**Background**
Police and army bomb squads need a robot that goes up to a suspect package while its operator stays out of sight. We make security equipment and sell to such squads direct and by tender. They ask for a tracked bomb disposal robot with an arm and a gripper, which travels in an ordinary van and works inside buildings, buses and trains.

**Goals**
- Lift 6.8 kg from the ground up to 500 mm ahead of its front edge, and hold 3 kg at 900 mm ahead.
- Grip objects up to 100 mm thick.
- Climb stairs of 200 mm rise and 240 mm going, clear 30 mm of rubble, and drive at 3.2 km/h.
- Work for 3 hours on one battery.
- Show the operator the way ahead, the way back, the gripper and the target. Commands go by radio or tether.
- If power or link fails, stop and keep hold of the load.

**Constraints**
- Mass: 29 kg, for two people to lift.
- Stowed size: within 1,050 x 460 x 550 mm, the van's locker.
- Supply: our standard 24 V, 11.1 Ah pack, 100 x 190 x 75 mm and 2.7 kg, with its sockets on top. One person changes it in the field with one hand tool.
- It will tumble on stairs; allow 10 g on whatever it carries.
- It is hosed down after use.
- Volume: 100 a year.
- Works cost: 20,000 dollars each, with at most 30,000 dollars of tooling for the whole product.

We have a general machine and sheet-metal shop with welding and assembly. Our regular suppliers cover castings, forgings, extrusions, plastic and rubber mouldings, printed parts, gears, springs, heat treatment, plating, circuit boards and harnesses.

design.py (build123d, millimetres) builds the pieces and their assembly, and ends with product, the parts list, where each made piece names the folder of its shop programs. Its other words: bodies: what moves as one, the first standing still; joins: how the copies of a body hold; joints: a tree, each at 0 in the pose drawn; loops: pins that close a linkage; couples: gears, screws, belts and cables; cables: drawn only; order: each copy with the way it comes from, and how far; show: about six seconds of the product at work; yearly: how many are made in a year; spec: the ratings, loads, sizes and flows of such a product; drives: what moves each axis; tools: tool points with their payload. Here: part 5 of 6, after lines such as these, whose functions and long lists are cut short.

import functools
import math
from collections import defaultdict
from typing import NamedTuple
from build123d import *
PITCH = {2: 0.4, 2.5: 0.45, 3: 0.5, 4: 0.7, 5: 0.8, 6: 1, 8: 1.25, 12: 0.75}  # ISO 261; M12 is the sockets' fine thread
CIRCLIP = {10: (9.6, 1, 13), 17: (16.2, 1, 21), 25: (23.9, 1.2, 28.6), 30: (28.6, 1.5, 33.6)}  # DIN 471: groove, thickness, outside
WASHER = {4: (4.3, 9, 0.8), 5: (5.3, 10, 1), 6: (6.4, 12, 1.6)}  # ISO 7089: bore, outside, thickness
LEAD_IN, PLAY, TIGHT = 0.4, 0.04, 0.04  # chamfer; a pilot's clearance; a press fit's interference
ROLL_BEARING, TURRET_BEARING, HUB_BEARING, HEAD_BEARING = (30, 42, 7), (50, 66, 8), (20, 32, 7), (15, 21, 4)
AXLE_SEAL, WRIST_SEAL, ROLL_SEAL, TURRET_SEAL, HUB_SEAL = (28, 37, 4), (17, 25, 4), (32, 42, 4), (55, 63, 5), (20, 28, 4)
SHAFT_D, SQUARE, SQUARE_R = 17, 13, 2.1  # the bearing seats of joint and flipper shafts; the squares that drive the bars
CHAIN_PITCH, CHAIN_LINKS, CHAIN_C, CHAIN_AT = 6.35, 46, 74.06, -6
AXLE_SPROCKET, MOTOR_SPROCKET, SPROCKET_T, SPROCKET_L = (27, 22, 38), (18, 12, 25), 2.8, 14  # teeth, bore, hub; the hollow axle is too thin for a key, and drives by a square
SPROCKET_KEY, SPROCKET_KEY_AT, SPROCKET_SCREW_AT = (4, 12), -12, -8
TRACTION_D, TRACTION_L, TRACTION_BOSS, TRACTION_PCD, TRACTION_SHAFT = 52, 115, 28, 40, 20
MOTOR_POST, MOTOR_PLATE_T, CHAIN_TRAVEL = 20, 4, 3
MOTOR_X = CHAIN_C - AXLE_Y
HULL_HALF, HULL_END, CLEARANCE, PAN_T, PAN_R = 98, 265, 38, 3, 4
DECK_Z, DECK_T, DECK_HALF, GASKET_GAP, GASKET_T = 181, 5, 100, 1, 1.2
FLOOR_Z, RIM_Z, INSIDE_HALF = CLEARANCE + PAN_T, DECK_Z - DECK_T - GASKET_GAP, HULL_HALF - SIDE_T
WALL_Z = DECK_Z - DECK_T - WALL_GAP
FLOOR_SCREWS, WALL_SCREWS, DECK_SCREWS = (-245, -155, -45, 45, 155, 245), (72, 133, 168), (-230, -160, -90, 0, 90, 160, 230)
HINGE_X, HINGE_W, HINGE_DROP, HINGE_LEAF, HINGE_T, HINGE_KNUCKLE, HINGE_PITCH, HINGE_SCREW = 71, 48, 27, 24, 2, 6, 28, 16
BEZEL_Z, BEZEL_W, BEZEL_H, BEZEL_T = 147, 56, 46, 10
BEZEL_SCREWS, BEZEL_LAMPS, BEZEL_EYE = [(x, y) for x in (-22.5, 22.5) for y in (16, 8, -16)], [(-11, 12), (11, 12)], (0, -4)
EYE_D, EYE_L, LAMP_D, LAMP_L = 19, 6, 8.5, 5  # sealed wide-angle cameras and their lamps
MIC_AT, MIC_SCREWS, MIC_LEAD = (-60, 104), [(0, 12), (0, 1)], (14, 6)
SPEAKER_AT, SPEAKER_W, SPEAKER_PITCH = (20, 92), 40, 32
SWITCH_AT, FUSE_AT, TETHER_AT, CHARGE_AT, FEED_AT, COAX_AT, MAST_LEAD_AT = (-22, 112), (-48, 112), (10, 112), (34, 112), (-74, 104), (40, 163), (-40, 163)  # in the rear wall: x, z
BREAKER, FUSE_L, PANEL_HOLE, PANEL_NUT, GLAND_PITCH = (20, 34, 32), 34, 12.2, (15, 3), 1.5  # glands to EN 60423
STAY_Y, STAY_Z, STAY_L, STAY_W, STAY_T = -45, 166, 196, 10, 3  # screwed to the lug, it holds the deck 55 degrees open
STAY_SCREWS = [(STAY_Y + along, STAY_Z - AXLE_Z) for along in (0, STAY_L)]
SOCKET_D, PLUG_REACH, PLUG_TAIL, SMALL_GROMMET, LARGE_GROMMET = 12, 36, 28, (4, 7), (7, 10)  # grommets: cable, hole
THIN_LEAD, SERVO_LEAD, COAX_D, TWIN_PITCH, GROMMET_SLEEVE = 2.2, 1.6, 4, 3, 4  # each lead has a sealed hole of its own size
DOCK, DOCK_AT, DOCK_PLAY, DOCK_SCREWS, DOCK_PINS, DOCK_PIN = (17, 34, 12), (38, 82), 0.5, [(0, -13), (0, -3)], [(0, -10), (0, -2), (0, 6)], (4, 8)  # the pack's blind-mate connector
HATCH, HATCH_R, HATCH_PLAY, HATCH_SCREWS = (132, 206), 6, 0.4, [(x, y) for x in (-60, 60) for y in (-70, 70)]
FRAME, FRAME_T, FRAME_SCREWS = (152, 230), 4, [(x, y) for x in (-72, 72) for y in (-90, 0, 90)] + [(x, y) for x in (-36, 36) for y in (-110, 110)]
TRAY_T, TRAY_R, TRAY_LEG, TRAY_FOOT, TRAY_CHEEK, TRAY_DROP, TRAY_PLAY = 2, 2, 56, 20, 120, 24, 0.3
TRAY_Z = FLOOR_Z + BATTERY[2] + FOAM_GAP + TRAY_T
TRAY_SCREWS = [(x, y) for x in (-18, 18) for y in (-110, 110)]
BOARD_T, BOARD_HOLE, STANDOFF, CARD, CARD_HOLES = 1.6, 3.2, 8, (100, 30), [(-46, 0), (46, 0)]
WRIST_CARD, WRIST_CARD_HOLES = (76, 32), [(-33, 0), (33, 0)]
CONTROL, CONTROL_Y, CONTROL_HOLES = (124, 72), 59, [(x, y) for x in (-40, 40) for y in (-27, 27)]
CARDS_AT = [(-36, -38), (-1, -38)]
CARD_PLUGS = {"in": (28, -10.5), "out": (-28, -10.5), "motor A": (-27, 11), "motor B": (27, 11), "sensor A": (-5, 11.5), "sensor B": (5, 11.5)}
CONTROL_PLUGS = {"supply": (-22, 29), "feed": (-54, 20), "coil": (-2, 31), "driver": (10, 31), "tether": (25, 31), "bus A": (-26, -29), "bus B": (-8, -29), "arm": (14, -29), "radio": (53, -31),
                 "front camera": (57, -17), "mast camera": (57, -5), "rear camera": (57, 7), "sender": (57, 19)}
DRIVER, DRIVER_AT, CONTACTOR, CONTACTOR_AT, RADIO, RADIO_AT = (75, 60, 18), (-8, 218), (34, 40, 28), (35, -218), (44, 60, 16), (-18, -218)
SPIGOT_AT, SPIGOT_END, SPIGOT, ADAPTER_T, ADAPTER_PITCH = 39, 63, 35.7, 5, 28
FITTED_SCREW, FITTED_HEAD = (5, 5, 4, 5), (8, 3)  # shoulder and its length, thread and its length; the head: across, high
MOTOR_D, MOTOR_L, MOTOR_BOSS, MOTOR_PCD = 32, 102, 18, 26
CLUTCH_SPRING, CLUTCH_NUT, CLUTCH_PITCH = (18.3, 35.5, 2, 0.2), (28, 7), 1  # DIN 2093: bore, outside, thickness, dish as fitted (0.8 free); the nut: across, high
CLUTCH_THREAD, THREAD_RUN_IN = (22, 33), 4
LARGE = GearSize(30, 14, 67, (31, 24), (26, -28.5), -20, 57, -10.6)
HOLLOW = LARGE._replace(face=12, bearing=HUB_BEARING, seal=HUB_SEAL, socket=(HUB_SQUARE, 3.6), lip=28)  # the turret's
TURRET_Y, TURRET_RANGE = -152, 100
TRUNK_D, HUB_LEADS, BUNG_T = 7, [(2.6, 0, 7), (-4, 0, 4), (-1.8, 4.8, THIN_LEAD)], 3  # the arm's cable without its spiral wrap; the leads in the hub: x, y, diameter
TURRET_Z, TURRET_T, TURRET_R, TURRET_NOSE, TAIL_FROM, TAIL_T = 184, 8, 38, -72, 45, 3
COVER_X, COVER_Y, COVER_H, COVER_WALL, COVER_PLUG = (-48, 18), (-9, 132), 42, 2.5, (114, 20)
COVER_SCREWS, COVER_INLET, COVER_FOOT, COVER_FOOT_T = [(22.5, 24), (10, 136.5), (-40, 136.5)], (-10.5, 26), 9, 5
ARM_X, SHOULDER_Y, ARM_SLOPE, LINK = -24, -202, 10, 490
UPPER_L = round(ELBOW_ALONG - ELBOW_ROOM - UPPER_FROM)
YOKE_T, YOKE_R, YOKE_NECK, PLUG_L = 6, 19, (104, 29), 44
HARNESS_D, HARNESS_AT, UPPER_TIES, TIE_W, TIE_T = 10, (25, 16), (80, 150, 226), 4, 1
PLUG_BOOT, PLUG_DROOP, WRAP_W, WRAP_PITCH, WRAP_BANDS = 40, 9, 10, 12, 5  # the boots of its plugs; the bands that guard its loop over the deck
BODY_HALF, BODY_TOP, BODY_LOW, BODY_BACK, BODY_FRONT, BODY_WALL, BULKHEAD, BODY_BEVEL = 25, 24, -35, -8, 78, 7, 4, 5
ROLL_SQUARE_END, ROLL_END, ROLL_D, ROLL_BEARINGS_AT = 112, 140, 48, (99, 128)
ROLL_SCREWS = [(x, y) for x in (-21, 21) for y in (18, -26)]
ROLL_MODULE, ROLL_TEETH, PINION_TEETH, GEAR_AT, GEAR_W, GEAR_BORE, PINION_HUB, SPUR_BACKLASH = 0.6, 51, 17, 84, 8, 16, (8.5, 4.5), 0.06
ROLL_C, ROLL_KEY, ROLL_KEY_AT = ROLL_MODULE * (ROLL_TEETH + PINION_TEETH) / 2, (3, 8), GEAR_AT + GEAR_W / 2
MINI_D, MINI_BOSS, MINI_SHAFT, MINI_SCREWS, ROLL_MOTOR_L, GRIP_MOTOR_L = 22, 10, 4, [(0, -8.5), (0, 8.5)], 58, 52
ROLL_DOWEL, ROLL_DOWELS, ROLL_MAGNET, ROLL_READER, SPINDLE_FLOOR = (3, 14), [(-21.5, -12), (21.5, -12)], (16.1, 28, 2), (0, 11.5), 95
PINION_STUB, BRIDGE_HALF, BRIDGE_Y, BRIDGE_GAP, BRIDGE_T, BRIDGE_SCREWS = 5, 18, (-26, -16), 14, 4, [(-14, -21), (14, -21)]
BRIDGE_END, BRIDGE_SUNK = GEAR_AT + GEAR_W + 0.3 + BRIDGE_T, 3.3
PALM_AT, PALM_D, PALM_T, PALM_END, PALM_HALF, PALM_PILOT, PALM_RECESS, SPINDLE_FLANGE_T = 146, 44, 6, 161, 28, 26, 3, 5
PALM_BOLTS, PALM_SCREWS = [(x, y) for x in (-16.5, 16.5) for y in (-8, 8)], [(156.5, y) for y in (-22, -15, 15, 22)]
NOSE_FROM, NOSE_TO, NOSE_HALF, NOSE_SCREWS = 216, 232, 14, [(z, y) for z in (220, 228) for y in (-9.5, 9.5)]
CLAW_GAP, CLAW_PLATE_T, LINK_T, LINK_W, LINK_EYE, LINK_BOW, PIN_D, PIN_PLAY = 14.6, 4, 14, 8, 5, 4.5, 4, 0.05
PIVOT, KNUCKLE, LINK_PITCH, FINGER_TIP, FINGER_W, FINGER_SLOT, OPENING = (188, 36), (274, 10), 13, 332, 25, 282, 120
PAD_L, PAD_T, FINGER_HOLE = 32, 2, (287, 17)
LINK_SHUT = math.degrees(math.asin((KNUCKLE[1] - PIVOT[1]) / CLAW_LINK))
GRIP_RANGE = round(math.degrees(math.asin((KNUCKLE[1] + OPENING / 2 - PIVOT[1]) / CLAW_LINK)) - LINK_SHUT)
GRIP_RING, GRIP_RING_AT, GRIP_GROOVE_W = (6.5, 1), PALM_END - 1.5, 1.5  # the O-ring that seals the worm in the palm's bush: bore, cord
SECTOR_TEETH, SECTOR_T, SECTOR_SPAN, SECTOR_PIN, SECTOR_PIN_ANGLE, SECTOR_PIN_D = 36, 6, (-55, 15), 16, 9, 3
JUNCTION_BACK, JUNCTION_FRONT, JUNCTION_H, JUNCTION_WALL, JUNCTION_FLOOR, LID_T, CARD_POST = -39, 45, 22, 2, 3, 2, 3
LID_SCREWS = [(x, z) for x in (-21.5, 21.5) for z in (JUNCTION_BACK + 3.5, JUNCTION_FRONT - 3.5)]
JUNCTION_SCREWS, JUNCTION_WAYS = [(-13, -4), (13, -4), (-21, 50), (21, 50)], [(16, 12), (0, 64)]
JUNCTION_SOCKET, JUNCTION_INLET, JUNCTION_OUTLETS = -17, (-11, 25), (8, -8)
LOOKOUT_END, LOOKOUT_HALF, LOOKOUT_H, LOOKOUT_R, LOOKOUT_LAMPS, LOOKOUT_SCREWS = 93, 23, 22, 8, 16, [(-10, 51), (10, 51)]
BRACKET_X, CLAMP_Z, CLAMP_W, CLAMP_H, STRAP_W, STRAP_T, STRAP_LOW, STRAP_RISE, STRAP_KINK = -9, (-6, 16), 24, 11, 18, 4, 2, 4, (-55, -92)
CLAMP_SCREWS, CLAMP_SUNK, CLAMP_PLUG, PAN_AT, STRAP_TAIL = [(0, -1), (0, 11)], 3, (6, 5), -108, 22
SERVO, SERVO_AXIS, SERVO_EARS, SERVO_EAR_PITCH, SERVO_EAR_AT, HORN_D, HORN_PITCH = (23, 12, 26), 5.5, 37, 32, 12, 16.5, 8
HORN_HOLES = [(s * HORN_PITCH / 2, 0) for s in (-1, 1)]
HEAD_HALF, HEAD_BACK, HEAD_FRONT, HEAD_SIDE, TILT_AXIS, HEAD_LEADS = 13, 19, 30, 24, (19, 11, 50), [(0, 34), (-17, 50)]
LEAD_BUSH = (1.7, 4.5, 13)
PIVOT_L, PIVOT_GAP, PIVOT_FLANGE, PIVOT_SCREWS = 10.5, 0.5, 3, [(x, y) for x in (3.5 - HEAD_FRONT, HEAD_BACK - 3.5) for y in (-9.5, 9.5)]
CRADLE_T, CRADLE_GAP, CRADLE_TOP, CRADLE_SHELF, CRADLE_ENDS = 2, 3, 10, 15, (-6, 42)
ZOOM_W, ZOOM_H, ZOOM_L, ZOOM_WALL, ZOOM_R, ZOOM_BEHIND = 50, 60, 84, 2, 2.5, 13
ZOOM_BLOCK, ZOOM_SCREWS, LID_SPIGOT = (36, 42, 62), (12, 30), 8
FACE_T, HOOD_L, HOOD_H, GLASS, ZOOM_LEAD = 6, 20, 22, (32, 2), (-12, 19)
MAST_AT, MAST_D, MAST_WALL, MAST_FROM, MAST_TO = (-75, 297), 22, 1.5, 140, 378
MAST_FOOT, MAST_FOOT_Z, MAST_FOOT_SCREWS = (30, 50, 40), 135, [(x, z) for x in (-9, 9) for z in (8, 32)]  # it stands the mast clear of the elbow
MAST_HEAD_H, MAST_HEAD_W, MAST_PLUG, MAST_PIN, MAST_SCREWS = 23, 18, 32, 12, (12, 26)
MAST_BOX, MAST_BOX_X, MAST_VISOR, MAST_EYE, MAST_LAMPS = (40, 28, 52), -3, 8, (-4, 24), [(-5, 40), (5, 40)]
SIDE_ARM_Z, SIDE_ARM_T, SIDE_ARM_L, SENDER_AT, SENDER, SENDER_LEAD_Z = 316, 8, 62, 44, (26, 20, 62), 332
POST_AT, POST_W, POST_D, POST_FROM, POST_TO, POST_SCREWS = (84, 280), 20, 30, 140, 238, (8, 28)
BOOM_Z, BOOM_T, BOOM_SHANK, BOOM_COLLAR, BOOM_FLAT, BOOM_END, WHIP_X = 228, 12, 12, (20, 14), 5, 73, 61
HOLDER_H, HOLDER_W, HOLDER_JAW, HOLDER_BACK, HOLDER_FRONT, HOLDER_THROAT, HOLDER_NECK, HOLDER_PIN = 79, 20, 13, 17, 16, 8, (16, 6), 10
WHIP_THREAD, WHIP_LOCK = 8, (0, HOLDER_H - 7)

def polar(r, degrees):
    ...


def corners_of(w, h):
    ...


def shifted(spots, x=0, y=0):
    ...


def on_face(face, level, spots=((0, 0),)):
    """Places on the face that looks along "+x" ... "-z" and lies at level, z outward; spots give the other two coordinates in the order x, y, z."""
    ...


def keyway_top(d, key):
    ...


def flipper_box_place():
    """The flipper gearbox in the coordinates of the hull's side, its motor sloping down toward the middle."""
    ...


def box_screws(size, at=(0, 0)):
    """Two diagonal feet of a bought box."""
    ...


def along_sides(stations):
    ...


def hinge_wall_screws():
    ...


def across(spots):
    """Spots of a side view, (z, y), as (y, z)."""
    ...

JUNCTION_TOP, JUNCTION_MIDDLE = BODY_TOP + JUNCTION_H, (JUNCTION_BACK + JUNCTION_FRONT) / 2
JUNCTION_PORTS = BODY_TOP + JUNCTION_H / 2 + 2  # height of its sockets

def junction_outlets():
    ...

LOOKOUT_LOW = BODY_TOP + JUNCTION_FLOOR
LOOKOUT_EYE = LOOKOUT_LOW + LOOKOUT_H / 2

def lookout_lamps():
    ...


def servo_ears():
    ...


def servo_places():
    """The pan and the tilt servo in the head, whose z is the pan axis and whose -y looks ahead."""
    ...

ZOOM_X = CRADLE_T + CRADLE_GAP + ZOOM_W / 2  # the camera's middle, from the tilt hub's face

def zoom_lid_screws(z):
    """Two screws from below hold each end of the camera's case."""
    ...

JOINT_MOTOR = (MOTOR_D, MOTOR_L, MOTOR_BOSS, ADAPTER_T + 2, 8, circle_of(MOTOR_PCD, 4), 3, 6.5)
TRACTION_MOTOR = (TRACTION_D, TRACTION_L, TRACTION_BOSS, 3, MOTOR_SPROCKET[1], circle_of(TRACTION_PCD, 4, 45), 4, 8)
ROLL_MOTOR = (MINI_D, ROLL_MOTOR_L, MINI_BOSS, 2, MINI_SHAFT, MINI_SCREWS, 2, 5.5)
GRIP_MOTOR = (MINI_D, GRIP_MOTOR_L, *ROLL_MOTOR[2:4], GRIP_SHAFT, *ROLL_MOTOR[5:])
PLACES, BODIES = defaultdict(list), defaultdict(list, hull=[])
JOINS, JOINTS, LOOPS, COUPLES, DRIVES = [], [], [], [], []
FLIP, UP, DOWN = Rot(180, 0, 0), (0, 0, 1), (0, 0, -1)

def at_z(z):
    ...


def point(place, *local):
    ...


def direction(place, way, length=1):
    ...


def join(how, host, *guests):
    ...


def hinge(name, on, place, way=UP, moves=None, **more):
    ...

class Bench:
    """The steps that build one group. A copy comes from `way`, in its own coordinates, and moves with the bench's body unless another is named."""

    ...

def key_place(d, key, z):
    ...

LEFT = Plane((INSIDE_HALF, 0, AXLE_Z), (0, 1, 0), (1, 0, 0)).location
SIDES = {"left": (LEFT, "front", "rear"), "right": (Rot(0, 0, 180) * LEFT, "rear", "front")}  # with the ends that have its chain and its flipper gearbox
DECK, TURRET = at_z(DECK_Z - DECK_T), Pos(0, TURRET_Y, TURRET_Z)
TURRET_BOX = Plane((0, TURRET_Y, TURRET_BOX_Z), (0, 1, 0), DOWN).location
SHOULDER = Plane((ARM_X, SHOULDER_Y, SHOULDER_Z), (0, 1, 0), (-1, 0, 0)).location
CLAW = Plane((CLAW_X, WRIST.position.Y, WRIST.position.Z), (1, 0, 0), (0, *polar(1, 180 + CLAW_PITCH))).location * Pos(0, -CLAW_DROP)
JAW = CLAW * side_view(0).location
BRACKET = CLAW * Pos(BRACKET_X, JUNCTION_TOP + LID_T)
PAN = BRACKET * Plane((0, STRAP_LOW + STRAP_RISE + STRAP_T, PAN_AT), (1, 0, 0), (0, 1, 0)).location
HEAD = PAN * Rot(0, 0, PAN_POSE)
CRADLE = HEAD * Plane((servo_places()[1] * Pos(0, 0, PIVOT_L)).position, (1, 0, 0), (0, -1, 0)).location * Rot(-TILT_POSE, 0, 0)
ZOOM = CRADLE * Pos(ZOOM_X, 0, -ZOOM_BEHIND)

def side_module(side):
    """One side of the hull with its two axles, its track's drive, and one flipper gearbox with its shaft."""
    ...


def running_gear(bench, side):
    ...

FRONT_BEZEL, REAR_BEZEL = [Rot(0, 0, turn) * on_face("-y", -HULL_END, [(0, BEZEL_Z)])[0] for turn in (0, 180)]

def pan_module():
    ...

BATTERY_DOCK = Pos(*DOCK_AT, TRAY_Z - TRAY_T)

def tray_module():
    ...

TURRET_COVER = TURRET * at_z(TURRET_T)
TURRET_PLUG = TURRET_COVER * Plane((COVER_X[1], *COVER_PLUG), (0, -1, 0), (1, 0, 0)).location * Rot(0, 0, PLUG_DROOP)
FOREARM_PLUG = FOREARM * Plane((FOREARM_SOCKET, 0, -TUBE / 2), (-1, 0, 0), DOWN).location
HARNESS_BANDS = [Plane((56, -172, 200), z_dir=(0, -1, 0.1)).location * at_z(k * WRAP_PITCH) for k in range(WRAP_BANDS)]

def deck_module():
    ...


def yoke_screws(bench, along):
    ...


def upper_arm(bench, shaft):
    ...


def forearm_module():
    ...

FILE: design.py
# ---------------------------------------------------------------- wrist, claw and zoom camera
def claw_module():
    bench, rotor = Bench("claw", "claw"), "grip worm"
    palm = bench.put("Claw palm", CLAW)
    join("press", palm, bench.put("Grip bush", CLAW * at_z(PALM_END)))
    face, turned = CLAW * at_z(PALM_AT + PALM_RECESS), Rot(0, 0, 90)
    motor = bench.motor("Grip motor", face, "Grip motor shaft", face * turned, rotor)
    bench.several("Cap screw M2x8", face, on_face("+z", 4, MINI_SCREWS))
    spindle = Bench(rotor, rotor)
    worm = spindle.put("Grip worm", CLAW * at_z(PIVOT[0]) * turned)
    spindle.put("Grip O-ring", CLAW * at_z(GRIP_RING_AT), way=DOWN)
    bench.take(spindle, CLAW)
    nose = Bench("nose", "claw")
    join("press", nose.put("Claw nose", CLAW), nose.put("Grip bush", CLAW * at_z(NOSE_FROM) * FLIP))
    bench.take(nose, CLAW)
    plates = []
    for jaw in (JAW, JAW * FLIP):
        plates.append(bench.put("Claw plate", jaw * at_z(CLAW_GAP / 2)))
        bench.several("Button screw M3x10", jaw, on_face("+z", CLAW_GAP / 2 + CLAW_PLATE_T, PALM_SCREWS + NOSE_SCREWS))
    hinge(rotor, "claw", CLAW, DOWN)
    for name, jaw, hand, lag in (("upper", JAW, CLAW, 0), ("lower", JAW * FLIP, CLAW * Rot(0, 0, 180), 180 / SECTOR_TEETH)):
        link, stay, finger = f"{name} link", f"{name} stay", f"{name} finger"
        pivot, outer, knuckle, swing = jaw * Pos(*PIVOT), jaw * Pos(*PIVOT) * Pos(0, LINK_PITCH), jaw * Pos(*KNUCKLE), Rot(0, 0, LINK_SHUT)
        lever = Bench(link, link)
        fork = lever.put("Inner link", pivot * swing)
        teeth = lever.put(f"{name.title()} sector", pivot * Rot(0, 0, lag - 90), way=(1, 0, 0))
        pin = lever.put("Dowel 3x14", pivot * swing * Pos(*polar(SECTOR_PIN, SECTOR_PIN_ANGLE), -LINK_T / 2))
        join("press", pin, fork, teeth)
        bench.take(lever, jaw, way=(0, 1, 0), travel=60)
        bench.put("Outer link", outer * swing, stay, way=(0, 1, 0))
        pins = bench.several("Dowel 4x22", pivot, [Pos(0, y, -11) for y in (0, LINK_PITCH)], travel=45)
        for plate in plates:
            join("press", plate, *pins)
        tip = Bench(finger, finger)
        body = tip.put("Finger", hand)
        join("glue", body, tip.put("Finger pad", hand * Pos(0, PAD_T, FINGER_TIP - PAD_L / 2) * Rot(90, 0, 0)))
        bench.take(tip, CLAW, travel=70)
        join("press", body, *bench.several("Dowel 4x24", knuckle, [Pos(0, y, -12) for y in (0, LINK_PITCH)], finger, travel=45))
        if name == "upper":
            hinge("grip", "claw", pivot, moves=link, range=[0, GRIP_RANGE])
            COUPLES.append({"follows": rotor, "drive": "grip", "ratio": SECTOR_TEETH, "between": [worm, teeth]})
        else:
            hinge(link, "claw", pivot)
            COUPLES.append({"follows": link, "drive": rotor, "ratio": 1 / SECTOR_TEETH, "between": [teeth, worm]})
        hinge(stay, "claw", outer)
        hinge(finger, link, knuckle)
        LOOPS.append({"between": [stay, finger], "at": point(knuckle, 0, LINK_PITCH, 0), "axis": direction(jaw, UP)})
    DRIVES.append({"joint": "grip", "by": motor, "rated": 22, "peak": 30, "speed": 8})  # for both fingers together: 125 N at each
    return bench


JUNCTION_CARD = CLAW * Plane((0, BODY_TOP + JUNCTION_FLOOR + CARD_POST, JUNCTION_MIDDLE), UP, (0, 1, 0)).location


def wrist_module():
    bench, rotor, floor = Bench("wrist", "wrist"), "roll pinion", BODY_TOP + JUNCTION_FLOOR
    body = bench.put("Wrist body", CLAW)
    axis = CLAW * Pos(0, -ROLL_C)
    face, meshed = axis * at_z(BODY_FRONT - BULKHEAD), Rot(0, 0, 90 + (180 - 90 * ROLL_TEETH) / PINION_TEETH)
    hinge(rotor, "wrist", axis)
    motor = bench.motor("Roll motor", face * Rot(0, 0, 90), "Roll motor shaft", face * meshed, rotor, path=[(0, 0, -16), (60, 0, 0)])
    bench.several("Cap screw M2x6", axis, on_face("+z", BODY_FRONT - 2.2, across(MINI_SCREWS)))
    pinion = bench.put("Roll pinion", axis * at_z(GEAR_AT) * meshed, rotor)
    join("glue", motor[1], pinion)  # retaining compound
    bench.several("Set screw M2.5x3", axis * meshed, on_face("+x", MINI_SHAFT / 2 + 2.5, [(0, GEAR_AT - PINION_HUB[1] / 2)]), rotor)
    bench.put("Pinion bridge", CLAW)
    bench.several("Cap screw M3x20", CLAW, on_face("+z", BRIDGE_END - BRIDGE_SUNK, BRIDGE_SCREWS))
    join("press", body, *bench.several("Dowel 3x14", CLAW, on_face("+z", BODY_FRONT - ROLL_DOWEL[1] / 2, ROLL_DOWELS)))
    join("glue", body, bench.put("Angle reader", CLAW * Pos(*ROLL_READER, BODY_FRONT - BULKHEAD) * FLIP, path=[(0, 0, 10), (0, -40, 0)]))
    stator, slip = bench.motor("Slip ring", CLAW * at_z(BODY_FRONT), "Slip ring rotor", CLAW * at_z(BODY_FRONT - 6), "claw", way=UP)
    join("glue", body, stator)

    unit = Bench("roll unit", "wrist")
    housing = unit.put("Roll housing", CLAW)
    rings = [unit.bearing("Roll bearing", CLAW * at_z(ROLL_BEARINGS_AT[1]), housing, "claw")]
    join("press", housing, unit.put("Roll seal", CLAW * at_z(ROLL_END)))
    spindle = unit.put("Roll spindle", CLAW, "claw", travel=70)
    rings.append(unit.bearing("Roll bearing", CLAW * at_z(ROLL_BEARINGS_AT[0]), housing, "claw", way=DOWN))
    unit.body = "claw"
    join("snap", spindle, unit.put("Circlip 30", CLAW * at_z(ROLL_BEARINGS_AT[0]) * FLIP))
    unit.put("Roll key", CLAW * key_place(GEAR_BORE, ROLL_KEY, ROLL_KEY_AT), path=[(0, 0, 3), (-20, 0, 0)])
    gear = unit.put("Roll gear", CLAW * at_z(GEAR_AT), way=DOWN)
    join("press", spindle, *rings, gear)
    join("glue", spindle, slip)  # with soft silicone, which leaves the capsule free of side load
    join("glue", gear, unit.put("Roll magnet ring", CLAW * at_z(GEAR_AT) * FLIP))
    bench.take(unit, CLAW)
    bench.several("Cap screw M3x35", CLAW, on_face("+z", ROLL_SQUARE_END - 4, ROLL_SCREWS), travel=80)
    COUPLES.append({"follows": rotor, "drive": "claw roll", "ratio": -ROLL_TEETH / PINION_TEETH, "between": [pinion, gear]})
    DRIVES.append({"joint": "claw roll", "by": motor, "rated": 6, "peak": 9, "speed": 60})
    bench.take(claw_module(), CLAW, travel=60)
    bench.several("Cap screw M3x10", CLAW, on_face("+z", PALM_AT + PALM_T, PALM_BOLTS), "claw", travel=200)

    above = {"way": (0, 1, 0)}
    box = bench.put("Junction box", CLAW, **above)
    join("snap", box, *bench.several("Wall grommet", CLAW, on_face("+y", floor, JUNCTION_WAYS)))
    bench.several("Countersunk screw M3x8", CLAW, on_face("+y", floor, JUNCTION_SCREWS))
    bench.put("Wrist card", JUNCTION_CARD)
    bench.several("Button screw M3x6", JUNCTION_CARD, on_face("+z", BOARD_T, WRIST_CARD_HOLES))
    bench.several("Accessory socket", CLAW, on_face("+x", BODY_HALF, [(JUNCTION_PORTS, JUNCTION_SOCKET)]))
    join("snap", box, *[bench.put(piece, CLAW * place) for piece, place in zip(("Small grommet", "Twin grommet"), junction_outlets())])
    lid = Bench("junction lid", "wrist")
    plate = lid.put("Junction lid", CLAW)
    join("press", plate, *lid.several("Clinch nut M4", CLAW, on_face("-y", JUNCTION_TOP, shifted(CLAMP_SCREWS, BRACKET_X))))
    join("snap", plate, *lid.several("Large grommet", CLAW, on_face("+y", JUNCTION_TOP + LID_T, [JUNCTION_INLET])))
    bench.take(lid, CLAW, **above)
    bench.several("Button screw M3x8", CLAW, on_face("+y", JUNCTION_TOP + LID_T, LID_SCREWS))
    lookout = Bench("claw camera", "wrist")
    lookout.camera(lookout.put("Claw camera box", CLAW), CLAW, "+z", LOOKOUT_END, (0, LOOKOUT_EYE), lookout_lamps())
    bench.take(lookout, CLAW, **above)
    bench.several("Cap screw M3x20", CLAW, on_face("+y", LOOKOUT_LOW + LOOKOUT_H - 5, LOOKOUT_SCREWS))
    return bench


def servo(bench, place, horn_place, horn_body):
    pair = bench.motor("Servo", place, "Servo horn", horn_place, horn_body, way=UP)
    bench.several("Cap screw M2x6", place, on_face("+z", 2 - SERVO_EAR_AT, servo_ears()))
    pivot = Bench(f"{horn_body} pivot", bench.body)
    plate = pivot.put("Pivot plate", place)
    ring = pivot.bearing("Head bearing", place * at_z(PIVOT_L - PIVOT_GAP - HEAD_BEARING[2]), plate, horn_body)
    hub = pivot.put("Pivot hub", horn_place, horn_body)
    join("press", hub, ring, pivot.bearing("Head bearing", place, plate, horn_body, way=DOWN))
    bench.take(pivot, place)
    bench.several("Cap screw M2.5x8", place, on_face("+z", PIVOT_FLANGE, PIVOT_SCREWS))
    return pair


def zoom_module():
    bench, (pan_place, tilt_place) = Bench("pan and tilt", "pan head"), servo_places()
    join("glue", bench.put("Pan head", HEAD), *bench.several("Lead grommet", HEAD, on_face("+y", HEAD_BACK + 1 - LEAD_BUSH[2], HEAD_LEADS)))
    horn = CRADLE * Plane((-PIVOT_L, 0, 0), (0, 1, 0), (1, 0, 0)).location
    for joint, place, horn_place, body in (("pan", pan_place, PAN * pan_place, "wrist"), ("tilt", tilt_place, horn, "zoom camera")):
        DRIVES.append({"joint": joint, "by": servo(bench, HEAD * place, horn_place, body), "rated": 0.35, "peak": 0.6, "speed": 90})
    bench.put("Camera bracket", BRACKET, "wrist", way=(0, -1, 0))
    bench.several("Button screw M3x5", BRACKET, on_face("+z", CLAMP_Z[1], [CLAMP_PLUG]), "wrist")
    bench.several("Cap screw M2.5x16", PAN * pan_place, on_face("+z", PIVOT_L + STRAP_T - 1.5, HORN_HOLES), "wrist")
    bench.body = "zoom camera"
    bench.put("Tilt cradle", CRADLE, way=(1, 0, 0))
    bench.several("Cap screw M2.5x16", horn, on_face("+z", PIVOT_L + CRADLE_T, HORN_HOLES), travel=60)
    camera, back, face = Bench("zoom camera", "zoom camera"), ZOOM * Rot(0, 180, 0), ZOOM * at_z(ZOOM_L)
    camera.put("Zoom case", ZOOM)
    camera.put("Zoom block", ZOOM, travel=80)
    join("snap", camera.put("Zoom back", back), *camera.several("Small grommet", back, on_face("+z", ZOOM_WALL, [ZOOM_LEAD])))
    join("glue", camera.put("Zoom hood", face), camera.put("Window", face * at_z(FACE_T - GLASS[1] - 0.5)))
    camera.several("Button screw M3x8", ZOOM, on_face("-y", -ZOOM_H / 2, zoom_lid_screws(LID_SPIGOT / 2) + zoom_lid_screws(ZOOM_L - LID_SPIGOT / 2)))
    bench.take(camera, ZOOM, way=(0, 1, 0), travel=70)
    bench.several("Button screw M3x8", CRADLE, on_face("-y", -ZOOM_H / 2 - CRADLE_T, [(ZOOM_X, z) for z in ZOOM_SCREWS]))
    return bench


# ---------------------------------------------------------------- mast and antenna
MAST, POST = Pos(*MAST_AT), Pos(*POST_AT)
BOOM = Plane((*POST_AT, BOOM_Z), UP, (1, 0, 0)).location
HOLDER = POST * Pos(WHIP_X, 0, BOOM_Z + BOOM_T / 2 + HOLDER_NECK[1])


def mast_module():
    bench, box = Bench("mast", "hull"), MAST * at_z(MAST_TO + MAST_HEAD_H)
    mast = bench.put("Mast", MAST * at_z(MAST_FROM))
    arm = MAST * at_z(SIDE_ARM_Z)
    bench.put("Mast side arm", arm, travel=70)
    bench.several("Set screw M4x5", arm, on_face("+y", MAST_D / 2 + 5, [(0, SIDE_ARM_T / 2)]))
    join("snap", mast, *bench.several("Sealing grommet", MAST, on_face("-x", 0.3 - MAST_D / 2, [(0, SENDER_LEAD_Z)]), travel=60))
    bench.put("Video transmitter", arm * Pos(-SENDER_AT, 0, SIDE_ARM_T), travel=60)
    bench.several("Button screw M3x16", arm, on_face("-z", 0, box_screws(SENDER, (-SENDER_AT, 0))), travel=200)
    bench.put("Mast head", MAST * at_z(MAST_TO))
    bench.several("Button screw M3x6", MAST, on_face("+x", MAST_D / 2, [(0, MAST_TO - z) for z in MAST_SCREWS]))
    case = bench.put("Mast camera box", box)
    bench.camera(case, box, "-y", -MAST_BOX[1] / 2, MAST_EYE, MAST_LAMPS)
    join("glue", case, *bench.several("Mast camera cover", box, on_face("+x", MAST_BOX_X + MAST_BOX[0] / 2)))
    bench.several("Set screw M4x5", box, on_face("-y", (PLAY - MAST_PIN) / 2 - 5, [(0, 5)]))
    return bench


def antenna_module():
    bench, foot = Bench("antenna", "hull"), HOLDER * at_z(HOLDER_H)
    join("tie", bench.put("Antenna boom", BOOM), bench.put("Boom tie", BOOM * at_z(POST_W / 2 + TIE_W), in_place="tied"))
    bench.put("Antenna holder", HOLDER)
    bench.put("Set screw M4x5", BOOM * at_z(WHIP_X + (HOLDER_PIN - PLAY) / 2 + 5))
    bench.step([bench.copy("Whip base", foot), bench.copy("Whip", foot)], foot)
    bench.several("Button screw M3x14", HOLDER, on_face("+x", WHIP_THREAD / 2 + 14, [WHIP_LOCK]))
    return bench

def robot():
    bench = Bench("robot", "hull")
    bench.take(side_module("left"))
    bench.take(side_module("right"), way=(-1, 0, 0), travel=400)
    bench.take(pan_module(), way=DOWN, travel=150)
    bench.several("Countersunk screw M3x10", Pos(), on_face("-z", CLEARANCE, along_sides(FLOOR_SCREWS)))
    for face, s in (("-y", -1), ("+y", 1)):
        bench.several("Countersunk screw M3x10", Pos(), on_face(face, s * HULL_END, along_sides(WALL_SCREWS)))
    join("press", "Hull pan-1", *bench.several("Clinch nut M4", Pos(), on_face("+y", PAN_T - HULL_END, hinge_wall_screws())))  # with a hand press, over the rim
    bench.take(tray_module(), travel=200)
    bench.several("Button screw M3x5", Pos(), on_face("+z", FLOOR_Z + FRAME_T + TRAY_T, TRAY_SCREWS), travel=200)
    bench.put("Deck stay", LEFT * Pos(*STAY_SCREWS[0], -STAY_T), way=(0, 1, 0))
    bench.several("Washer M4", LEFT, on_face("-z", -STAY_T, STAY_SCREWS), travel=20)
    bench.several("Button screw M4x8", LEFT, on_face("-z", -STAY_T - WASHER[4][2], STAY_SCREWS), travel=20)
    for side in SIDES:
        running_gear(bench, side)

    join("glue", "Hull pan-1", *bench.several("Wall seal", Pos(), on_face("+z", WALL_Z, [(0, s * (HULL_END - PAN_T / 2)) for s in (-1, 1)]), travel=70))
    for side, spot in zip(("Hull side-2", "Hull side-1"), along_sides([0])):
        join("glue", side, bench.put("Deck gasket", Pos(*spot, RIM_Z + (GASKET_GAP - GASKET_T) / 2), travel=70))
    deck, shoulder_shaft = deck_module()
    bench.take(deck, travel=130)
    bench.several("Countersunk screw M4x12", DECK, on_face("+z", DECK_T, along_sides(DECK_SCREWS)), travel=130)
    bench.several("Button screw M4x8", Pos(), on_face("-y", -HULL_END - HINGE_T, hinge_wall_screws()), travel=50)

    upper_arm(bench, shoulder_shaft)
    bench.take(forearm_module(), travel=160)
    yoke_screws(bench, UPPER_L - PLUG_L / 2)
    bench.take(zoom_module(), CLAW, way=(0, 1, 0))
    bench.several("Cap screw M4x12", BRACKET, on_face("+y", CLAMP_H - CLAMP_SUNK, CLAMP_SCREWS), "wrist", travel=20)
    for k, (place, body) in enumerate(((TURRET_PLUG, "turret"), (FOREARM_PLUG, "forearm"))):
        join("press", f"Harness socket-{k + 1}", bench.put("Harness plug", place, body, travel=15))  # it latches, and is pulled off by its sleeve
    bench.several("Harness band", Pos(), [band * at_z(-WRAP_W / 2) for band in HARNESS_BANDS], "turret", in_place="threaded")

    bench.take(mast_module(), travel=330)
    bench.several("Thumb screw", MAST, on_face("+y", MAST_D / 2 + 8, [(0, MAST_FOOT_Z + MAST_FOOT[2] / 2)]), travel=9)
    bench.take(antenna_module(), BOOM, travel=140)
    bench.put("Thumb screw", POST * at_z(BOOM_Z + BOOM_FLAT + 8), travel=280)
    bench.put("Battery", at_z(FLOOR_Z), way=DOWN, travel=130)
    bench.put("Battery hatch", at_z(CLEARANCE), way=DOWN, travel=50)
    bench.several("Countersunk screw M4x10", Pos(), on_face("-z", CLEARANCE, HATCH_SCREWS), travel=60)
    return bench.steps


ORDER = robot()


# ================================================================ what each piece is
ALLOY, STRONG, SHEET, STEEL, STAINLESS = "aluminium 6061-T6", "aluminium 7075-T6", "aluminium 5052-H32", "alloy steel 42CrMo4", "stainless steel 304"
BLACK, GOLD = "#131315 anodised aluminium", "#b8923a anodised aluminium"
MADE = {
    (ALLOY, BLACK): ["Hull side", "Deck", "Deck rail", "Camera bezel", "Axle carrier", "Flipper wheel", "Jack block", "Tip hub", "Gear housing", "Wrist housing", "Gear cover",
                     "Wrist cover", "Turret ring", "Turret cover", "Upper arm tube", "Forearm tube", "Tube plug", "Wrist body", "Roll housing", "Claw palm", "Claw nose",
                     "Junction box", "Claw camera box", "Pan head", "Zoom case", "Zoom back", "Zoom hood", "Mast foot", "Mast", "Mast camera box", "Mast side arm",
                     "Antenna post", "Antenna boom", "Antenna holder", "Turret housing", "Turret gear cover", "Pivot plate"],
    (STRONG, BLACK): ["Drive axle", "Idler axle", "Flipper bar", "Turret plate", "Shoulder yoke", "Elbow yoke", "Wrist arm", "Roll spindle", "Claw plate", "Inner link", "Outer link",
                      "Right shoulder yoke", "Right elbow yoke", "Pivot hub", "Track tensioner", "Drive end tensioner"],
    (SHEET, BLACK): ["Hull pan", "Track plate", "Junction lid", "Tilt cradle", "Battery hatch", "Forearm lid", "Mast camera cover"],
    (SHEET, "aluminium"): ["Battery tray", "Deck stay"],
    (ALLOY, "aluminium"): ["Motor plate", "Motor adapter", "Worm cap", "Handle ferrule", "Bearing sleeve", "Hatch frame", "Stay lug"],
    (STRONG, GOLD): ["Finger", "Camera bracket", "Mast head"],
    (STEEL, "blackened steel"): ["Flipper shaft", "Joint shaft", "Wrist shaft", "Turret hub", "Clutch hub", "Clutch cone"],
    (STEEL, "steel"): ["Grip worm", "Roll gear", "Roll pinion", "Worm collar"],
    (STAINLESS, "stainless steel"): ["Tip axle", "Handle", "Turret clamp"],
    ("case-hardening steel 16MnCr5", "steel"): ["Worm"],
    ("phosphor bronze", "bronze"): ["Worm wheel", "Arm worm wheel", "Wrist worm wheel", "Flipper worm wheel", "Pinion bridge"],
    ("bronze CuAl10", "bronze"): ["Upper sector", "Lower sector"],
    ("acetal (POM)", "black plastic"): ["Main pulley", "Tip pulley", "Track rail"],
    ("rubber", "black rubber"): ["Track", "Flipper belt", "Finger pad", "Deck gasket", "Hub bung", "Spigot seal"],
    ("foam", "dark grey foam"): ["Battery pad", "Hatch seal"],  # closed-cell
    ("foam", "black foam"): ["Wall seal"],
    ("FR4", "green plastic"): ["Control board", "Joint card", "Wrist card"],
}
SCREWS = {"Cap screw": "ISO4762", "Button screw": "ISO7380", "Countersunk screw": "ISO10642", "Set screw": "ISO4026", "Washer": "ISO7089", "Nut": "ISO4032", "Clinch nut": "CLINCH"}
HIGH_TENSILE = ("Countersunk screw M3", "Cap screw M2x6", "Cap screw M2x8", "Cap screw M3x12")  # class 10.9, the cap screws 12.9; all others are A2-70


def bought(name, material=None, finish=None, grams=None, **more):
    return {key: value for key, value in {"bought": name, "material": material, "finish": finish, "grams": grams, **more}.items() if value}


def threads(places, size, depth, male=False, pitch=None):
    return [{"male": male, "d": size, "pitch": pitch or PITCH[size], "from": point(place, 0, 0, 0), "to": point(place, 0, 0, -depth)} for place in places]


def stud(length, pitch=None):
    return threads([Pos()], SOCKET_D, length, True, pitch)


def motor_pieces(piece, name, sizes, grams):
    *_, holes, size, deep = sizes
    return {piece: bought(name, "steel", "dark grey steel", grams, threads=threads(on_face("+z", 0, holes), size, deep)), f"{piece} shaft": bought(name, "steel", "steel")}


def sprocket_piece(teeth, d, hub, square=False):
    bore, reach = (f"square bore {d}", d / 2) if square else (f"bore {d} with keyway {SPROCKET_KEY[0]}", keyway_top(d, SPROCKET_KEY))
    screw = threads(on_face("+x", hub / 2, [(0, SPROCKET_SCREW_AT)]), 4, hub / 2 - reach)
    return bought(f"sprocket ISO 606 04C, {teeth} teeth, {bore}", "steel", "blackened steel", threads=screw)


PIECES = {name: {"folder": name.lower().replace(" ", "_"), "material": material, "finish": finish} for (material, finish), names in MADE.items() for name in names}
PIECES["Flipper shaft"]["threads"] = threads([at_z(CLUTCH_THREAD[1])], SHAFT_D, CLUTCH_THREAD[1] - CLUTCH_THREAD[0], True, CLUTCH_PITCH)
for name in PLACES:
    kind, _, size = name.rpartition(" ")
    if kind in SCREWS:
        PIECES[name] = bought(f"{SCREWS[kind]} {size}", finish="blackened steel" if name.startswith(HIGH_TENSILE) else "stainless steel")
for kind, name in {"Axle": "BEARING 6805", "Tip": "BEARING 6800", "Wrist": "BEARING 6903", "Roll": "sealed ball bearing 6806, 30 x 42 x 7",
                   "Hub": "sealed ball bearing 6804, 20 x 32 x 7", "Head": "sealed ball bearing 6702, 15 x 21 x 4",
                   "Joint": "sealed needle roller bearing NA4903-2RS C3, 17 x 30 x 14", "Roller": "sealed stainless ball bearing 6000, 10 x 26 x 8",
                   "Worm": "angular contact ball bearing 7200 B, 10 x 30 x 9", "Turret": "crossed roller bearing RA5008, 50 x 66 x 8"}.items():
    PIECES |= {f"{kind} bearing {ring} ring": bought(name, "steel", "steel") for ring in ("inner", "outer")}
for kind, size in {"Axle": AXLE_SEAL, "Wrist": WRIST_SEAL, "Roll": ROLL_SEAL, "Turret": TURRET_SEAL, "Hub": HUB_SEAL}.items():
    PIECES[f"{kind} seal"] = bought("rotary shaft seal {} x {} x {}, nbr".format(*size), "rubber", "black rubber")
for d, (groove, thick, _) in CIRCLIP.items():
    PIECES[f"Circlip {d}"] = bought(f"shaft circlip DIN 471 {d} x {thick}", "spring steel", "blackened steel", flexible=True)
for kind, (width, length) in {"Sprocket": SPROCKET_KEY, "Roll": ROLL_KEY}.items():
    PIECES[f"{kind} key"] = bought(f"parallel key DIN 6885 A {width} x {width} x {length}", "steel", "steel")
for watts, ratio, grams in ((30, 111, 380), (40, 159, 400), (50, 111, 420), (60, 190, 440)):  # 8600 rpm; the heads bear 8 N m, and 12 for a moment
    PIECES |= motor_pieces(f"Motor {watts} W", f"DC planetary gear motor 32 mm, 24 V {watts} W, {ratio}:1, with encoder", JOINT_MOTOR, grams)
PIECES |= motor_pieces("Traction motor", "DC planetary gear motor 52 mm, 24 V 150 W, 20:1, with brake and encoder", TRACTION_MOTOR, 1150)
PIECES |= motor_pieces("Roll motor", "DC planetary gear motor 22 mm, 24 V 15 W, 200:1, with encoder", ROLL_MOTOR, 115)
PIECES |= motor_pieces("Grip motor", "DC planetary gear motor 22 mm, 24 V 15 W, 157:1, with encoder", GRIP_MOTOR, 105)
SLIP_RING, SERVO_NAME = "capsule slip ring 12.5 mm, 6 ways 2 A", "sealed metal-gear micro servo 5 V 0.6 N m, 360 degrees"
HINGE, WHIP = "stainless spring hinge 48 x 50", "whip antenna 900 MHz with bulkhead base"
PIECES |= {
    "Jack bolt": bought("ISO4762 M3x20", finish="stainless steel"),
    "Fitted screw": bought("precision shoulder screw 5 x 5, M4, low head", "stainless steel", "blackened steel", threads=threads([at_z(-FITTED_SCREW[1])], *FITTED_SCREW[2:], male=True)),
    "Clutch spring": bought("disc spring DIN 2093 A, 35.5 x 18.3 x 2, 5190 N", "spring steel", "blackened steel"),
    "Clutch nut": bought("self-locking slotted nut M17 x 1", "steel", "zinc steel", threads=threads([at_z(CLUTCH_NUT[1])], SHAFT_D, CLUTCH_NUT[1], pitch=CLUTCH_PITCH)),
    "Clutch shim": bought("shim ring DIN 988, 17 x 24 x 1", "steel", "steel"),
    "Joint washer": bought("thrust washer 24 x 36 x 0.5", "PTFE", "black plastic"),
    "Cover O-ring": bought("ORING 64x1.5"),
    "Wrist O-ring": bought("ORING 39x1.5"),
    "Shaft O-ring": bought("ORING 16x1.2"),
    "Grip O-ring": bought("ORING {}x{}".format(*GRIP_RING)),
    "Thumb screw": bought("knurled thumb screw M5 x 8", "steel", "blackened steel", threads=threads([Pos()], 5, 8, male=True)),
    "Large washer": bought("large washer ISO 7093 M6, 6.4 x 18 x 1.6", "steel", "blackened steel"),
    "Thrust washer": bought("thrust washer 17 x 30 x 0.5", "PTFE", "black plastic"),
    "Standoff": bought("hexagon standoff M3 x 8, female-female, brass", "brass", "brass", threads=threads([at_z(STANDOFF)], 3, STANDOFF)),
    "Motor spacer": bought("aluminium spacer 4.3 x 10 x 20", "aluminium", "aluminium"),
    "Track spacer": bought("aluminium spacer 6.4 x 12 x 25", "aluminium", BLACK),
    "Shaft bush": bought("flanged plain bush ISO 3547, 16 x 18 x 12", "bronze", "bronze"),
    "Grip bush": bought("flanged plain bush ISO 4379 F, 8 x 10 x 10", "bronze", "bronze"),
    **{f"Dowel {size}": bought(f"ISO2338 {size}") for size in ("3x14", "4x22", "4x24", "6x10")},
    "Axle sprocket": sprocket_piece(*AXLE_SPROCKET, square=True),
    "Motor sprocket": sprocket_piece(*MOTOR_SPROCKET),
    "Chain": bought(f"roller chain 04C-1, simplex, {CHAIN_LINKS} pitches", "steel", "steel"),
    "Magnet ring": bought("encoder magnet ring 51 x 57 x 4", "ferrite", "dark grey plastic", 8),
    "Wrist magnet ring": bought("encoder magnet ring 28 x 34 x 4", "ferrite", "dark grey plastic", 4),
    "Roll magnet ring": bought("encoder magnet ring 16 x 28 x 2", "ferrite", "dark grey plastic", 3),
    "Angle reader": bought("off-axis magnetic angle sensor 5 V, 6.5 mm barrel", "plastic", "black plastic", 2),
    "Slip ring": bought(SLIP_RING, "plastic", "black plastic", 6),
    "Slip ring rotor": bought(SLIP_RING, "plastic", "black plastic", 1),
    "Servo": bought(SERVO_NAME, "plastic", "black plastic", 19),
    "Servo horn": bought(SERVO_NAME, "aluminium", BLACK, 2, threads=threads(on_face("+z", 0, HORN_HOLES), 2.5, 3.5)),
    "Hinge wall leaf": bought(HINGE, "stainless steel", "stainless steel"),
    "Hinge deck leaf": bought(HINGE, "stainless steel", "stainless steel"),
    "Wide camera": bought("sealed wide-angle colour camera 12 V 1 W, 19 mm", "plastic", "black plastic", 8),
    "Lamp": bought("sealed LED lamp 12 V 1 W, 8.5 mm", "plastic", "clear", 1),
    "Zoom block": bought("10x zoom block camera 12 V 3 W", "plastic", "dark grey plastic", 130,
                         threads=threads(on_face("-y", ZOOM_WALL - ZOOM_H / 2, [(0, ZOOM_BEHIND + z) for z in ZOOM_SCREWS]), 3, 6)),
    "Window": bought("optical window 32 x 2", "glass", "clear"),
    "Microphone": bought("sealed microphone module 5 V", "plastic", "black plastic", 5),
    "Speaker": bought("waterproof speaker 40 mm, 8 ohm 3 W", "plastic", "black plastic", 30, threads=threads(on_face("-z", 0, corners_of(SPEAKER_PITCH, SPEAKER_PITCH)), 3, 5)),
    "Main switch": bought("sealed push-pull magnetic circuit breaker and stop switch 32 V 35 A", "plastic", "black plastic", 60, threads=threads([at_z(8)], SOCKET_D, 8 + PAN_T, male=True)),
    "Tether socket": bought("sealed tether socket M12, 4 pins, with cap", "brass", "blackened steel", 20, threads=stud(8)),
    "Charging socket": bought("sealed charging socket M12, 2 pins 10 A, with cap", "brass", "blackened steel", 20, threads=stud(8)),
    "Feed socket": bought("sealed feed socket M12, 3 pins 10 A, with cap", "brass", "blackened steel", 20, threads=stud(8)),  # the charger's plug does not fit it
    "Panel nut": bought("panel nut M12 x 0.75", "brass", "blackened steel", threads=threads([at_z(PANEL_NUT[1])], SOCKET_D, PANEL_NUT[1])),
    "Gland nut": bought("gland lock nut M12 x 1.5", "brass", "brass", threads=threads([at_z(PANEL_NUT[1])], SOCKET_D, PANEL_NUT[1], pitch=GLAND_PITCH)),
    "Accessory socket": bought("sealed accessory bus socket M12, 4 pins, with cap", "brass", "blackened steel", 12, threads=stud(4)),
    "Harness socket": bought("sealed push-pull socket M12, 2 pins 10 A and 5 signal pins", "brass", "blackened steel", 20, threads=stud(5)),
    "Harness plug": bought("sealed right-angle push-pull plug with boot, 2 pins 10 A and 5 signal pins", "plastic", "black plastic", 28),
    "Harness band": bought("cable protection sleeve, 10 x 12 x 10, nylon", "pa66", "black plastic", flexible=True),
    "Boom tie": bought("cable tie 4 x 100, nylon", "pa66", "black plastic", flexible=True),
    "Cable gland": bought("cable gland M12 x 1.5", "plastic", "black plastic", 5, threads=stud(8, GLAND_PITCH)),
    "Twin gland": bought("cable gland M12 x 1.5 with a two-hole insert, 2 x 2.2", "plastic", "black plastic", 5, threads=stud(8, GLAND_PITCH)),
    "Small grommet": bought("rubber grommet for a 7 mm hole, 7 x 4, 2 mm panel", "rubber", "black rubber", flexible=True),
    "Sealing grommet": bought("sleeved rubber sealing grommet IP67 for a 7 mm hole and a 2.2 mm cable, 2 mm panel", "rubber", "black rubber", flexible=True),
    "Twin grommet": bought("rubber sealing grommet for a 7 mm hole and two leads, 2 mm panel", "rubber", "black rubber", flexible=True),
    "Large grommet": bought("rubber grommet for a 10 mm hole, 10 x 7, 2 mm panel", "rubber", "black rubber", flexible=True),
    "Wall grommet": bought("rubber grommet for a 10 mm hole, 10 x 7, 3 mm panel", "rubber", "black rubber", flexible=True),
    "Lead grommet": bought("rubber sleeve grommet 1.7 x 4.5 x 13", "rubber", "black rubber"),
    "Track ply": bought("endless woven aramid webbing 48.5 x 0.5, 1329 long", "cloth", "black cloth", 30, flexible=True),
    "Flipper ply": bought("endless woven aramid webbing 23 x 0.5, 726 long", "cloth", "black cloth", 8, flexible=True),
    "Cable tie": bought("cable tie 4 x 200, nylon", "pa66", "black plastic", 1, flexible=True),
    "Battery": bought("lithium iron phosphate battery 24 V 11.1 Ah, 35 A, 60 A for 10 s, with protection board, thermistor and fused charge port", "plastic", "dark grey plastic", 2700),
    "Battery connector": bought("floating blind-mate power connector, 3 pins 60 A", "plastic", "black plastic", 14, threads=threads(on_face("+z", 0, DOCK_SCREWS), 3, 8)),
    "Fuse holder": bought("sealed panel fuse holder M12 with fuse 32 V 15 A", "plastic", "black plastic", 12, threads=stud(10)),
    "Whip base": bought(WHIP, "brass", "white plastic", 15, threads=threads([Pos()], WHIP_THREAD, HOLDER_JAW + 10, male=True)),
    "Whip": bought(WHIP, "plastic", "black plastic", 25),
}
for piece, name, size, grams in (("Traction driver", "dual DC motor driver 24 V 2 x 25 A with brake outputs, supply current limited to 22 A", DRIVER, 120), ("Contactor", "sealed contactor 24 V 50 A", CONTACTOR, 70),
                                 ("Data radio", "data and audio radio 900 MHz, 12 V 5 W", RADIO, 60), ("Video transmitter", "video transmitter 2.4 GHz, 12 V 6 W", SENDER, 70)):
    PIECES[piece] = bought(name, "aluminium", BLACK, grams, threads=threads(on_face("-z", 0, box_screws(size)), 3, 8.5))


# ================================================================ cables
CABLES, WORLD = [], Pos()


def via(body, frame, *spots):
    return [(body, Vector(point(frame, *spot))) for spot in spots]


def hull(*spots):
    return via("hull", WORLD, *spots)


def cable(d, stations):
    CABLES.append({"d": d, "finish": "black rubber", "through": [[body, [round(v, 2) for v in at], [round(v, 3) for v in way.normalized()]] for body, at, way in stations]})


def laid(d, spots, radius=None):
    """A cable in straight runs, bent round each corner."""
    stations, last = [(*spots[0], spots[1][1] - spots[0][1])], len(spots) - 2
    for k in range(1, last + 1):
        body, corner = spots[k]
        back, on = corner - spots[k - 1][1], spots[k + 1][1] - corner
        wanted = (radius or 3.3 * d) * math.tan(math.radians(back.get_angle(on)) / 2)
        run = min(wanted, (corner - stations[-1][1]).length, on.length * (1 if k == last else 0.6))
        for at, way in ((corner - back.normalized() * run, back), (corner + on.normalized() * run, on)):
            if (at - stations[-1][1]).length > 0.5:
                stations.append((body, at, way))
    if (spots[-1][1] - stations[-1][1]).length > 0.5:
        stations.append((*spots[-1], spots[-1][1] - spots[-2][1]))
    cable(d, stations)


def hanging(d, spots):
    """A cable that curves freely through its spots; the outermost two only aim its ends."""
    ways = [(b[1] - a[1]).normalized() for a, b in zip(spots, spots[1:])]
    ways = [ways[0], *[a + b for a, b in zip(ways[1:-2], ways[2:-1])], ways[-1]]
    cable(d, [(*spot, way) for spot, way in zip(spots[1:-1], ways)])


def into(body, frame, spot, rise):
    """Down into a plug on a board."""
    return via(body, frame, (*spot, BOARD_T + rise), (*spot, BOARD_T))


def control(plug, rise=20):
    return into("hull", Pos(0, CONTROL_Y, TRAY_Z + STANDOFF), CONTROL_PLUGS[plug], rise)


def tray_card(k, plug, rise=20):
    return into("hull", Pos(*CARDS_AT[k], TRAY_Z + STANDOFF) * Rot(0, 0, 90), CARD_PLUGS[plug], rise)


def wall(s, spot, *depths):
    """Through an end wall, at depths from its outer face."""
    return hull(*[(spot[0], s * (HULL_END - depth), spot[1]) for depth in depths])


def lid_of(size, at, x, y, rise):
    return hull(*[(at[0] + x, at[1] + y, FLOOR_Z + size[2] + h) for h in (0, rise)])


def reader_lead(body, frame, size, reach, *spots):
    return via(body, frame, (size.reader + 4, 0, size.magnet_at), (reach, 0, size.magnet_at), *spots)


def lamp_leads(body, face, eye, lamps, depth):
    """The lamps' two cores, of which the board switches one, leave the camera's lead at its back."""
    for lamp in lamps:
        laid(0.9, via(body, face, (*lamp, -LAMP_L), (*lamp, -depth), (*eye, -depth), (*eye, -EYE_L)))


MOTOR_END, TRACTION_END = SPIGOT_END + ADAPTER_T + MOTOR_L, 7 - MOTOR_POST - MOTOR_PLATE_T - TRACTION_L
driver, contactor, radio = (functools.partial(lid_of, *box) for box in ((DRIVER, DRIVER_AT), (CONTACTOR, CONTACTOR_AT), (RADIO, RADIO_AT)))


def hull_wiring():
    terminals = PAN_T + BREAKER[2]
    dock = lambda x, z, reach: via("hull", BATTERY_DOCK, *[(x, DOCK[1] / 2 + y, z) for y in (0, reach)])
    laid(5, dock(4.5, -6, 15) + hull((36, 134, 128), (-2.5, 160, 122), (-2.5, 203, 112)) + wall(1, shifted([SWITCH_AT], 0, -8)[0], 50, terminals))
    laid(4, dock(0, -11, 10) + hull((47, 118, 110), (47, 138, 132), (42, 185, 132)) + wall(1, CHARGE_AT, 40, 8))
    laid(4, wall(1, FEED_AT, 8, 24) + hull((FEED_AT[0], HULL_END - 24, 155)) + control("feed", 24))
    laid(5, wall(1, shifted([SWITCH_AT], 3, 8)[0], terminals, 55) + hull((30, 160, 160), (72, 100, 160), (72, -208, 150)) + contactor(5, 8, 81)[::-1])
    laid(5, contactor(-5, 15, 40) + hull((62, -203, 109), (70, -200, 136), (78, -150, 140), (78, 100, 150), (15, 150, 140)) + driver(10, -22, 70)[::-1])
    laid(5, wall(1, shifted([SWITCH_AT], -3, 8)[0], terminals, terminals + 20) + hull((-63, 210, 112)) + wall(1, shifted([FUSE_AT], -15)[0], 36) + wall(1, shifted([FUSE_AT], -5.5)[0], 20))
    laid(4, wall(1, FUSE_AT, FUSE_L, FUSE_L + 8) + hull((-44, 190, 146), (-30, 150, 150)) + control("supply"))
    laid(5, dock(-4.5, -6, 13) + hull((30, 135, 116)) + driver(20, -22, 57)[::-1])
    laid(4, driver(-10, -22, 80) + hull((-22, 150, 146)) + control("supply", 16))
    laid(2, contactor(13, 15, 50) + hull((68, -194, 126), (66, 0, 135), (55, 100, 145)) + control("coil", 15))
    laid(3, driver(0, -22, 90) + control("driver"))
    for k, d in enumerate((3.6, 3.6, 4)):  # to each traction motor: two cores of 2.5 mm2, and a screened lead for brake and encoder
        apart = 4.5 * k
        routes = hull((-66, apart - 110, 135 - apart), (-66, 150, 135 - apart)) + driver(-21 - apart, -22, 76 - apart)[::-1], driver(33 - apart, -14, 66)[::-1]
        for (frame, _, _), route, angle in zip(SIDES.values(), routes, (35 - 14 * k, 90)):
            laid(d, via("hull", frame * Pos(MOTOR_X, 0), *[(*polar(TRACTION_D / 2 + h, angle), TRACTION_END + apart - 3) for h in (-1.5, 16)]) + route)
    for (frame, _, _), channel, s in zip(SIDES.values(), "BA", (1, -1)):
        box = frame * flipper_box_place()
        laid(4, via("hull", box, *[(MOTOR_END - 6, LARGE.centres + MOTOR_D / 2 + h, 0) for h in (-1.5, 86)]) + tray_card(0, f"motor {channel}", 32))
        laid(THIN_LEAD, reader_lead("hull", box, LARGE, 60, (116, 14, -6), (116, 14, 22)) + hull((s * 48, s * 108, 162)) + tray_card(0, f"sensor {channel}", 32))
    laid(4, via("hull", TURRET_BOX, *[(MOTOR_END - 6, LARGE.centres - MOTOR_D / 2 - h, -z) for h, z in ((-1.5, 0), (25, 8))]) + tray_card(1, "motor B"))
    laid(THIN_LEAD, reader_lead("hull", TURRET_BOX, HOLLOW, 60) + tray_card(1, "sensor B", 15))
    for k, plug in enumerate(("bus A", "bus B")):
        laid(4, control(plug, 16)[::-1] + tray_card(k, "in", 16))
    eye = shifted([BEZEL_EYE], 0, BEZEL_Z)[0]
    laid(3, wall(-1, eye, EYE_L - BEZEL_T, 25) + hull((-44, -200, 150), (-44, -100, 152), (0, 30, 152)) + control("front camera"))
    laid(3, wall(1, eye, EYE_L - BEZEL_T, 40) + control("rear camera"))
    for bezel in (FRONT_BEZEL, REAR_BEZEL):
        lamp_leads("hull", bezel * at_z(BEZEL_T), BEZEL_EYE, BEZEL_LAMPS, BEZEL_T - 2)
    lamp_leads("hull", MAST * Pos(0, -MAST_BOX[1] / 2, MAST_TO + MAST_HEAD_H) * Rot(90, 0, 0), (-2, MAST_EYE[1]), [(0.75 * x, z) for x, z in MAST_LAMPS], MAST_BOX[1] / 2)
    laid(4, wall(1, TETHER_AT, 8, 35) + hull((20, 170, 150)) + control("tether"))
    laid(2, wall(-1, shifted([MIC_LEAD], *MIC_AT)[0], 0, 22) + radio(-15, -22, 25)[::-1])
    laid(2, wall(-1, SPEAKER_AT, PAN_T + 16, 28) + radio(15, -22, 20)[::-1])
    laid(3, radio(-15, 22, 62) + hull((-46, -185, 140), (-46, -110, 144), (0, 0, 156)) + control("radio", 28))
    laid(COAX_D, radio(-5, 22, 50) + hull((-20, -225, 167), (66, -215, 167), (66, 200, 167)) + wall(1, COAX_AT, 30, -32)
         + hull((100, 304, 170)) + via("hull", HOLDER, (0, 0, -50), (0, 0, HOLDER_H - HOLDER_JAW - 11)), 16)
    for s, plug, top in ((-1, "mast camera", [(0, -5, SENDER_LEAD_Z), (0, 0, SENDER_LEAD_Z + 20), (0, 0, MAST_TO + MAST_HEAD_H + MAST_EYE[1]), (0, EYE_L - MAST_BOX[1] / 2, MAST_TO + MAST_HEAD_H + MAST_EYE[1])]),
                         (1, "sender", [(TWIN_PITCH, 0, SENDER_LEAD_Z), (SENDER[0] / 2 - SENDER_AT, 0, SENDER_LEAD_Z)])):
        aside = s * TWIN_PITCH / 2
        gland = shifted([MAST_LEAD_AT], -aside)[0]
        laid(THIN_LEAD, control(plug, 32)[::-1] + wall(1, gland, 30, -26) + hull((gland[0], MAST_AT[1], MAST_FOOT_Z - 13 + aside)) + via("hull", MAST, (aside, 0, MAST_FOOT_Z - 13 + aside), *top))


def turret_wiring():
    high, motor_side = TURRET_T + COVER_PLUG[1], (ARM_X + MOTOR_D / 2 - 1.5, SHOULDER_Y - TURRET_Y + MOTOR_END - 6)
    (x, _, d), (lead_x, _, lead_d), (thin_x, thin_y, _) = HUB_LEADS  # all hang in a loop under the hub, which takes up the turret's twist
    laid(d, control("arm", 32)[::-1] + hull((-18, -15, 163), (-42, -78, 163), (-44, -122, 113), (-44, -200, 112), (x, -200, 105), (x, TURRET_Y, 105))
         + via("turret", TURRET, (x, 0, high + 2), (x, 60, high + 2), (COVER_X[1] - 8.5, COVER_PLUG[0] - 2, high)), 22)
    laid(lead_d, tray_card(1, "motor A", 18)[::-1] + hull((-12, -106, 148), (-12, -106, 114), (-20, -135, 113), (-32, -165, 112), (-32, -190, 110), (lead_x, -190, 106), (lead_x, TURRET_Y, 106))
         + via("turret", TURRET, (lead_x, 0, high + 6), (lead_x, 85, high + 6), (*motor_side, high)))
    laid(THIN_LEAD, reader_lead("turret", SHOULDER, LARGE, 50) + via("turret", TURRET_COVER, (*COVER_INLET, COVER_H + 12), (*COVER_INLET, COVER_H - 10),
                                                                     (-5, COVER_INLET[1], 20), (-3, COVER_INLET[1], 6.5), (thin_x, thin_y, 6.5))
         + hull((thin_x, TURRET_Y + thin_y, 113), (28, -142, 113), (28, -116, 113), (-7, -106, 113), (-7, -106, 153)) + tray_card(1, "sensor A", 23))
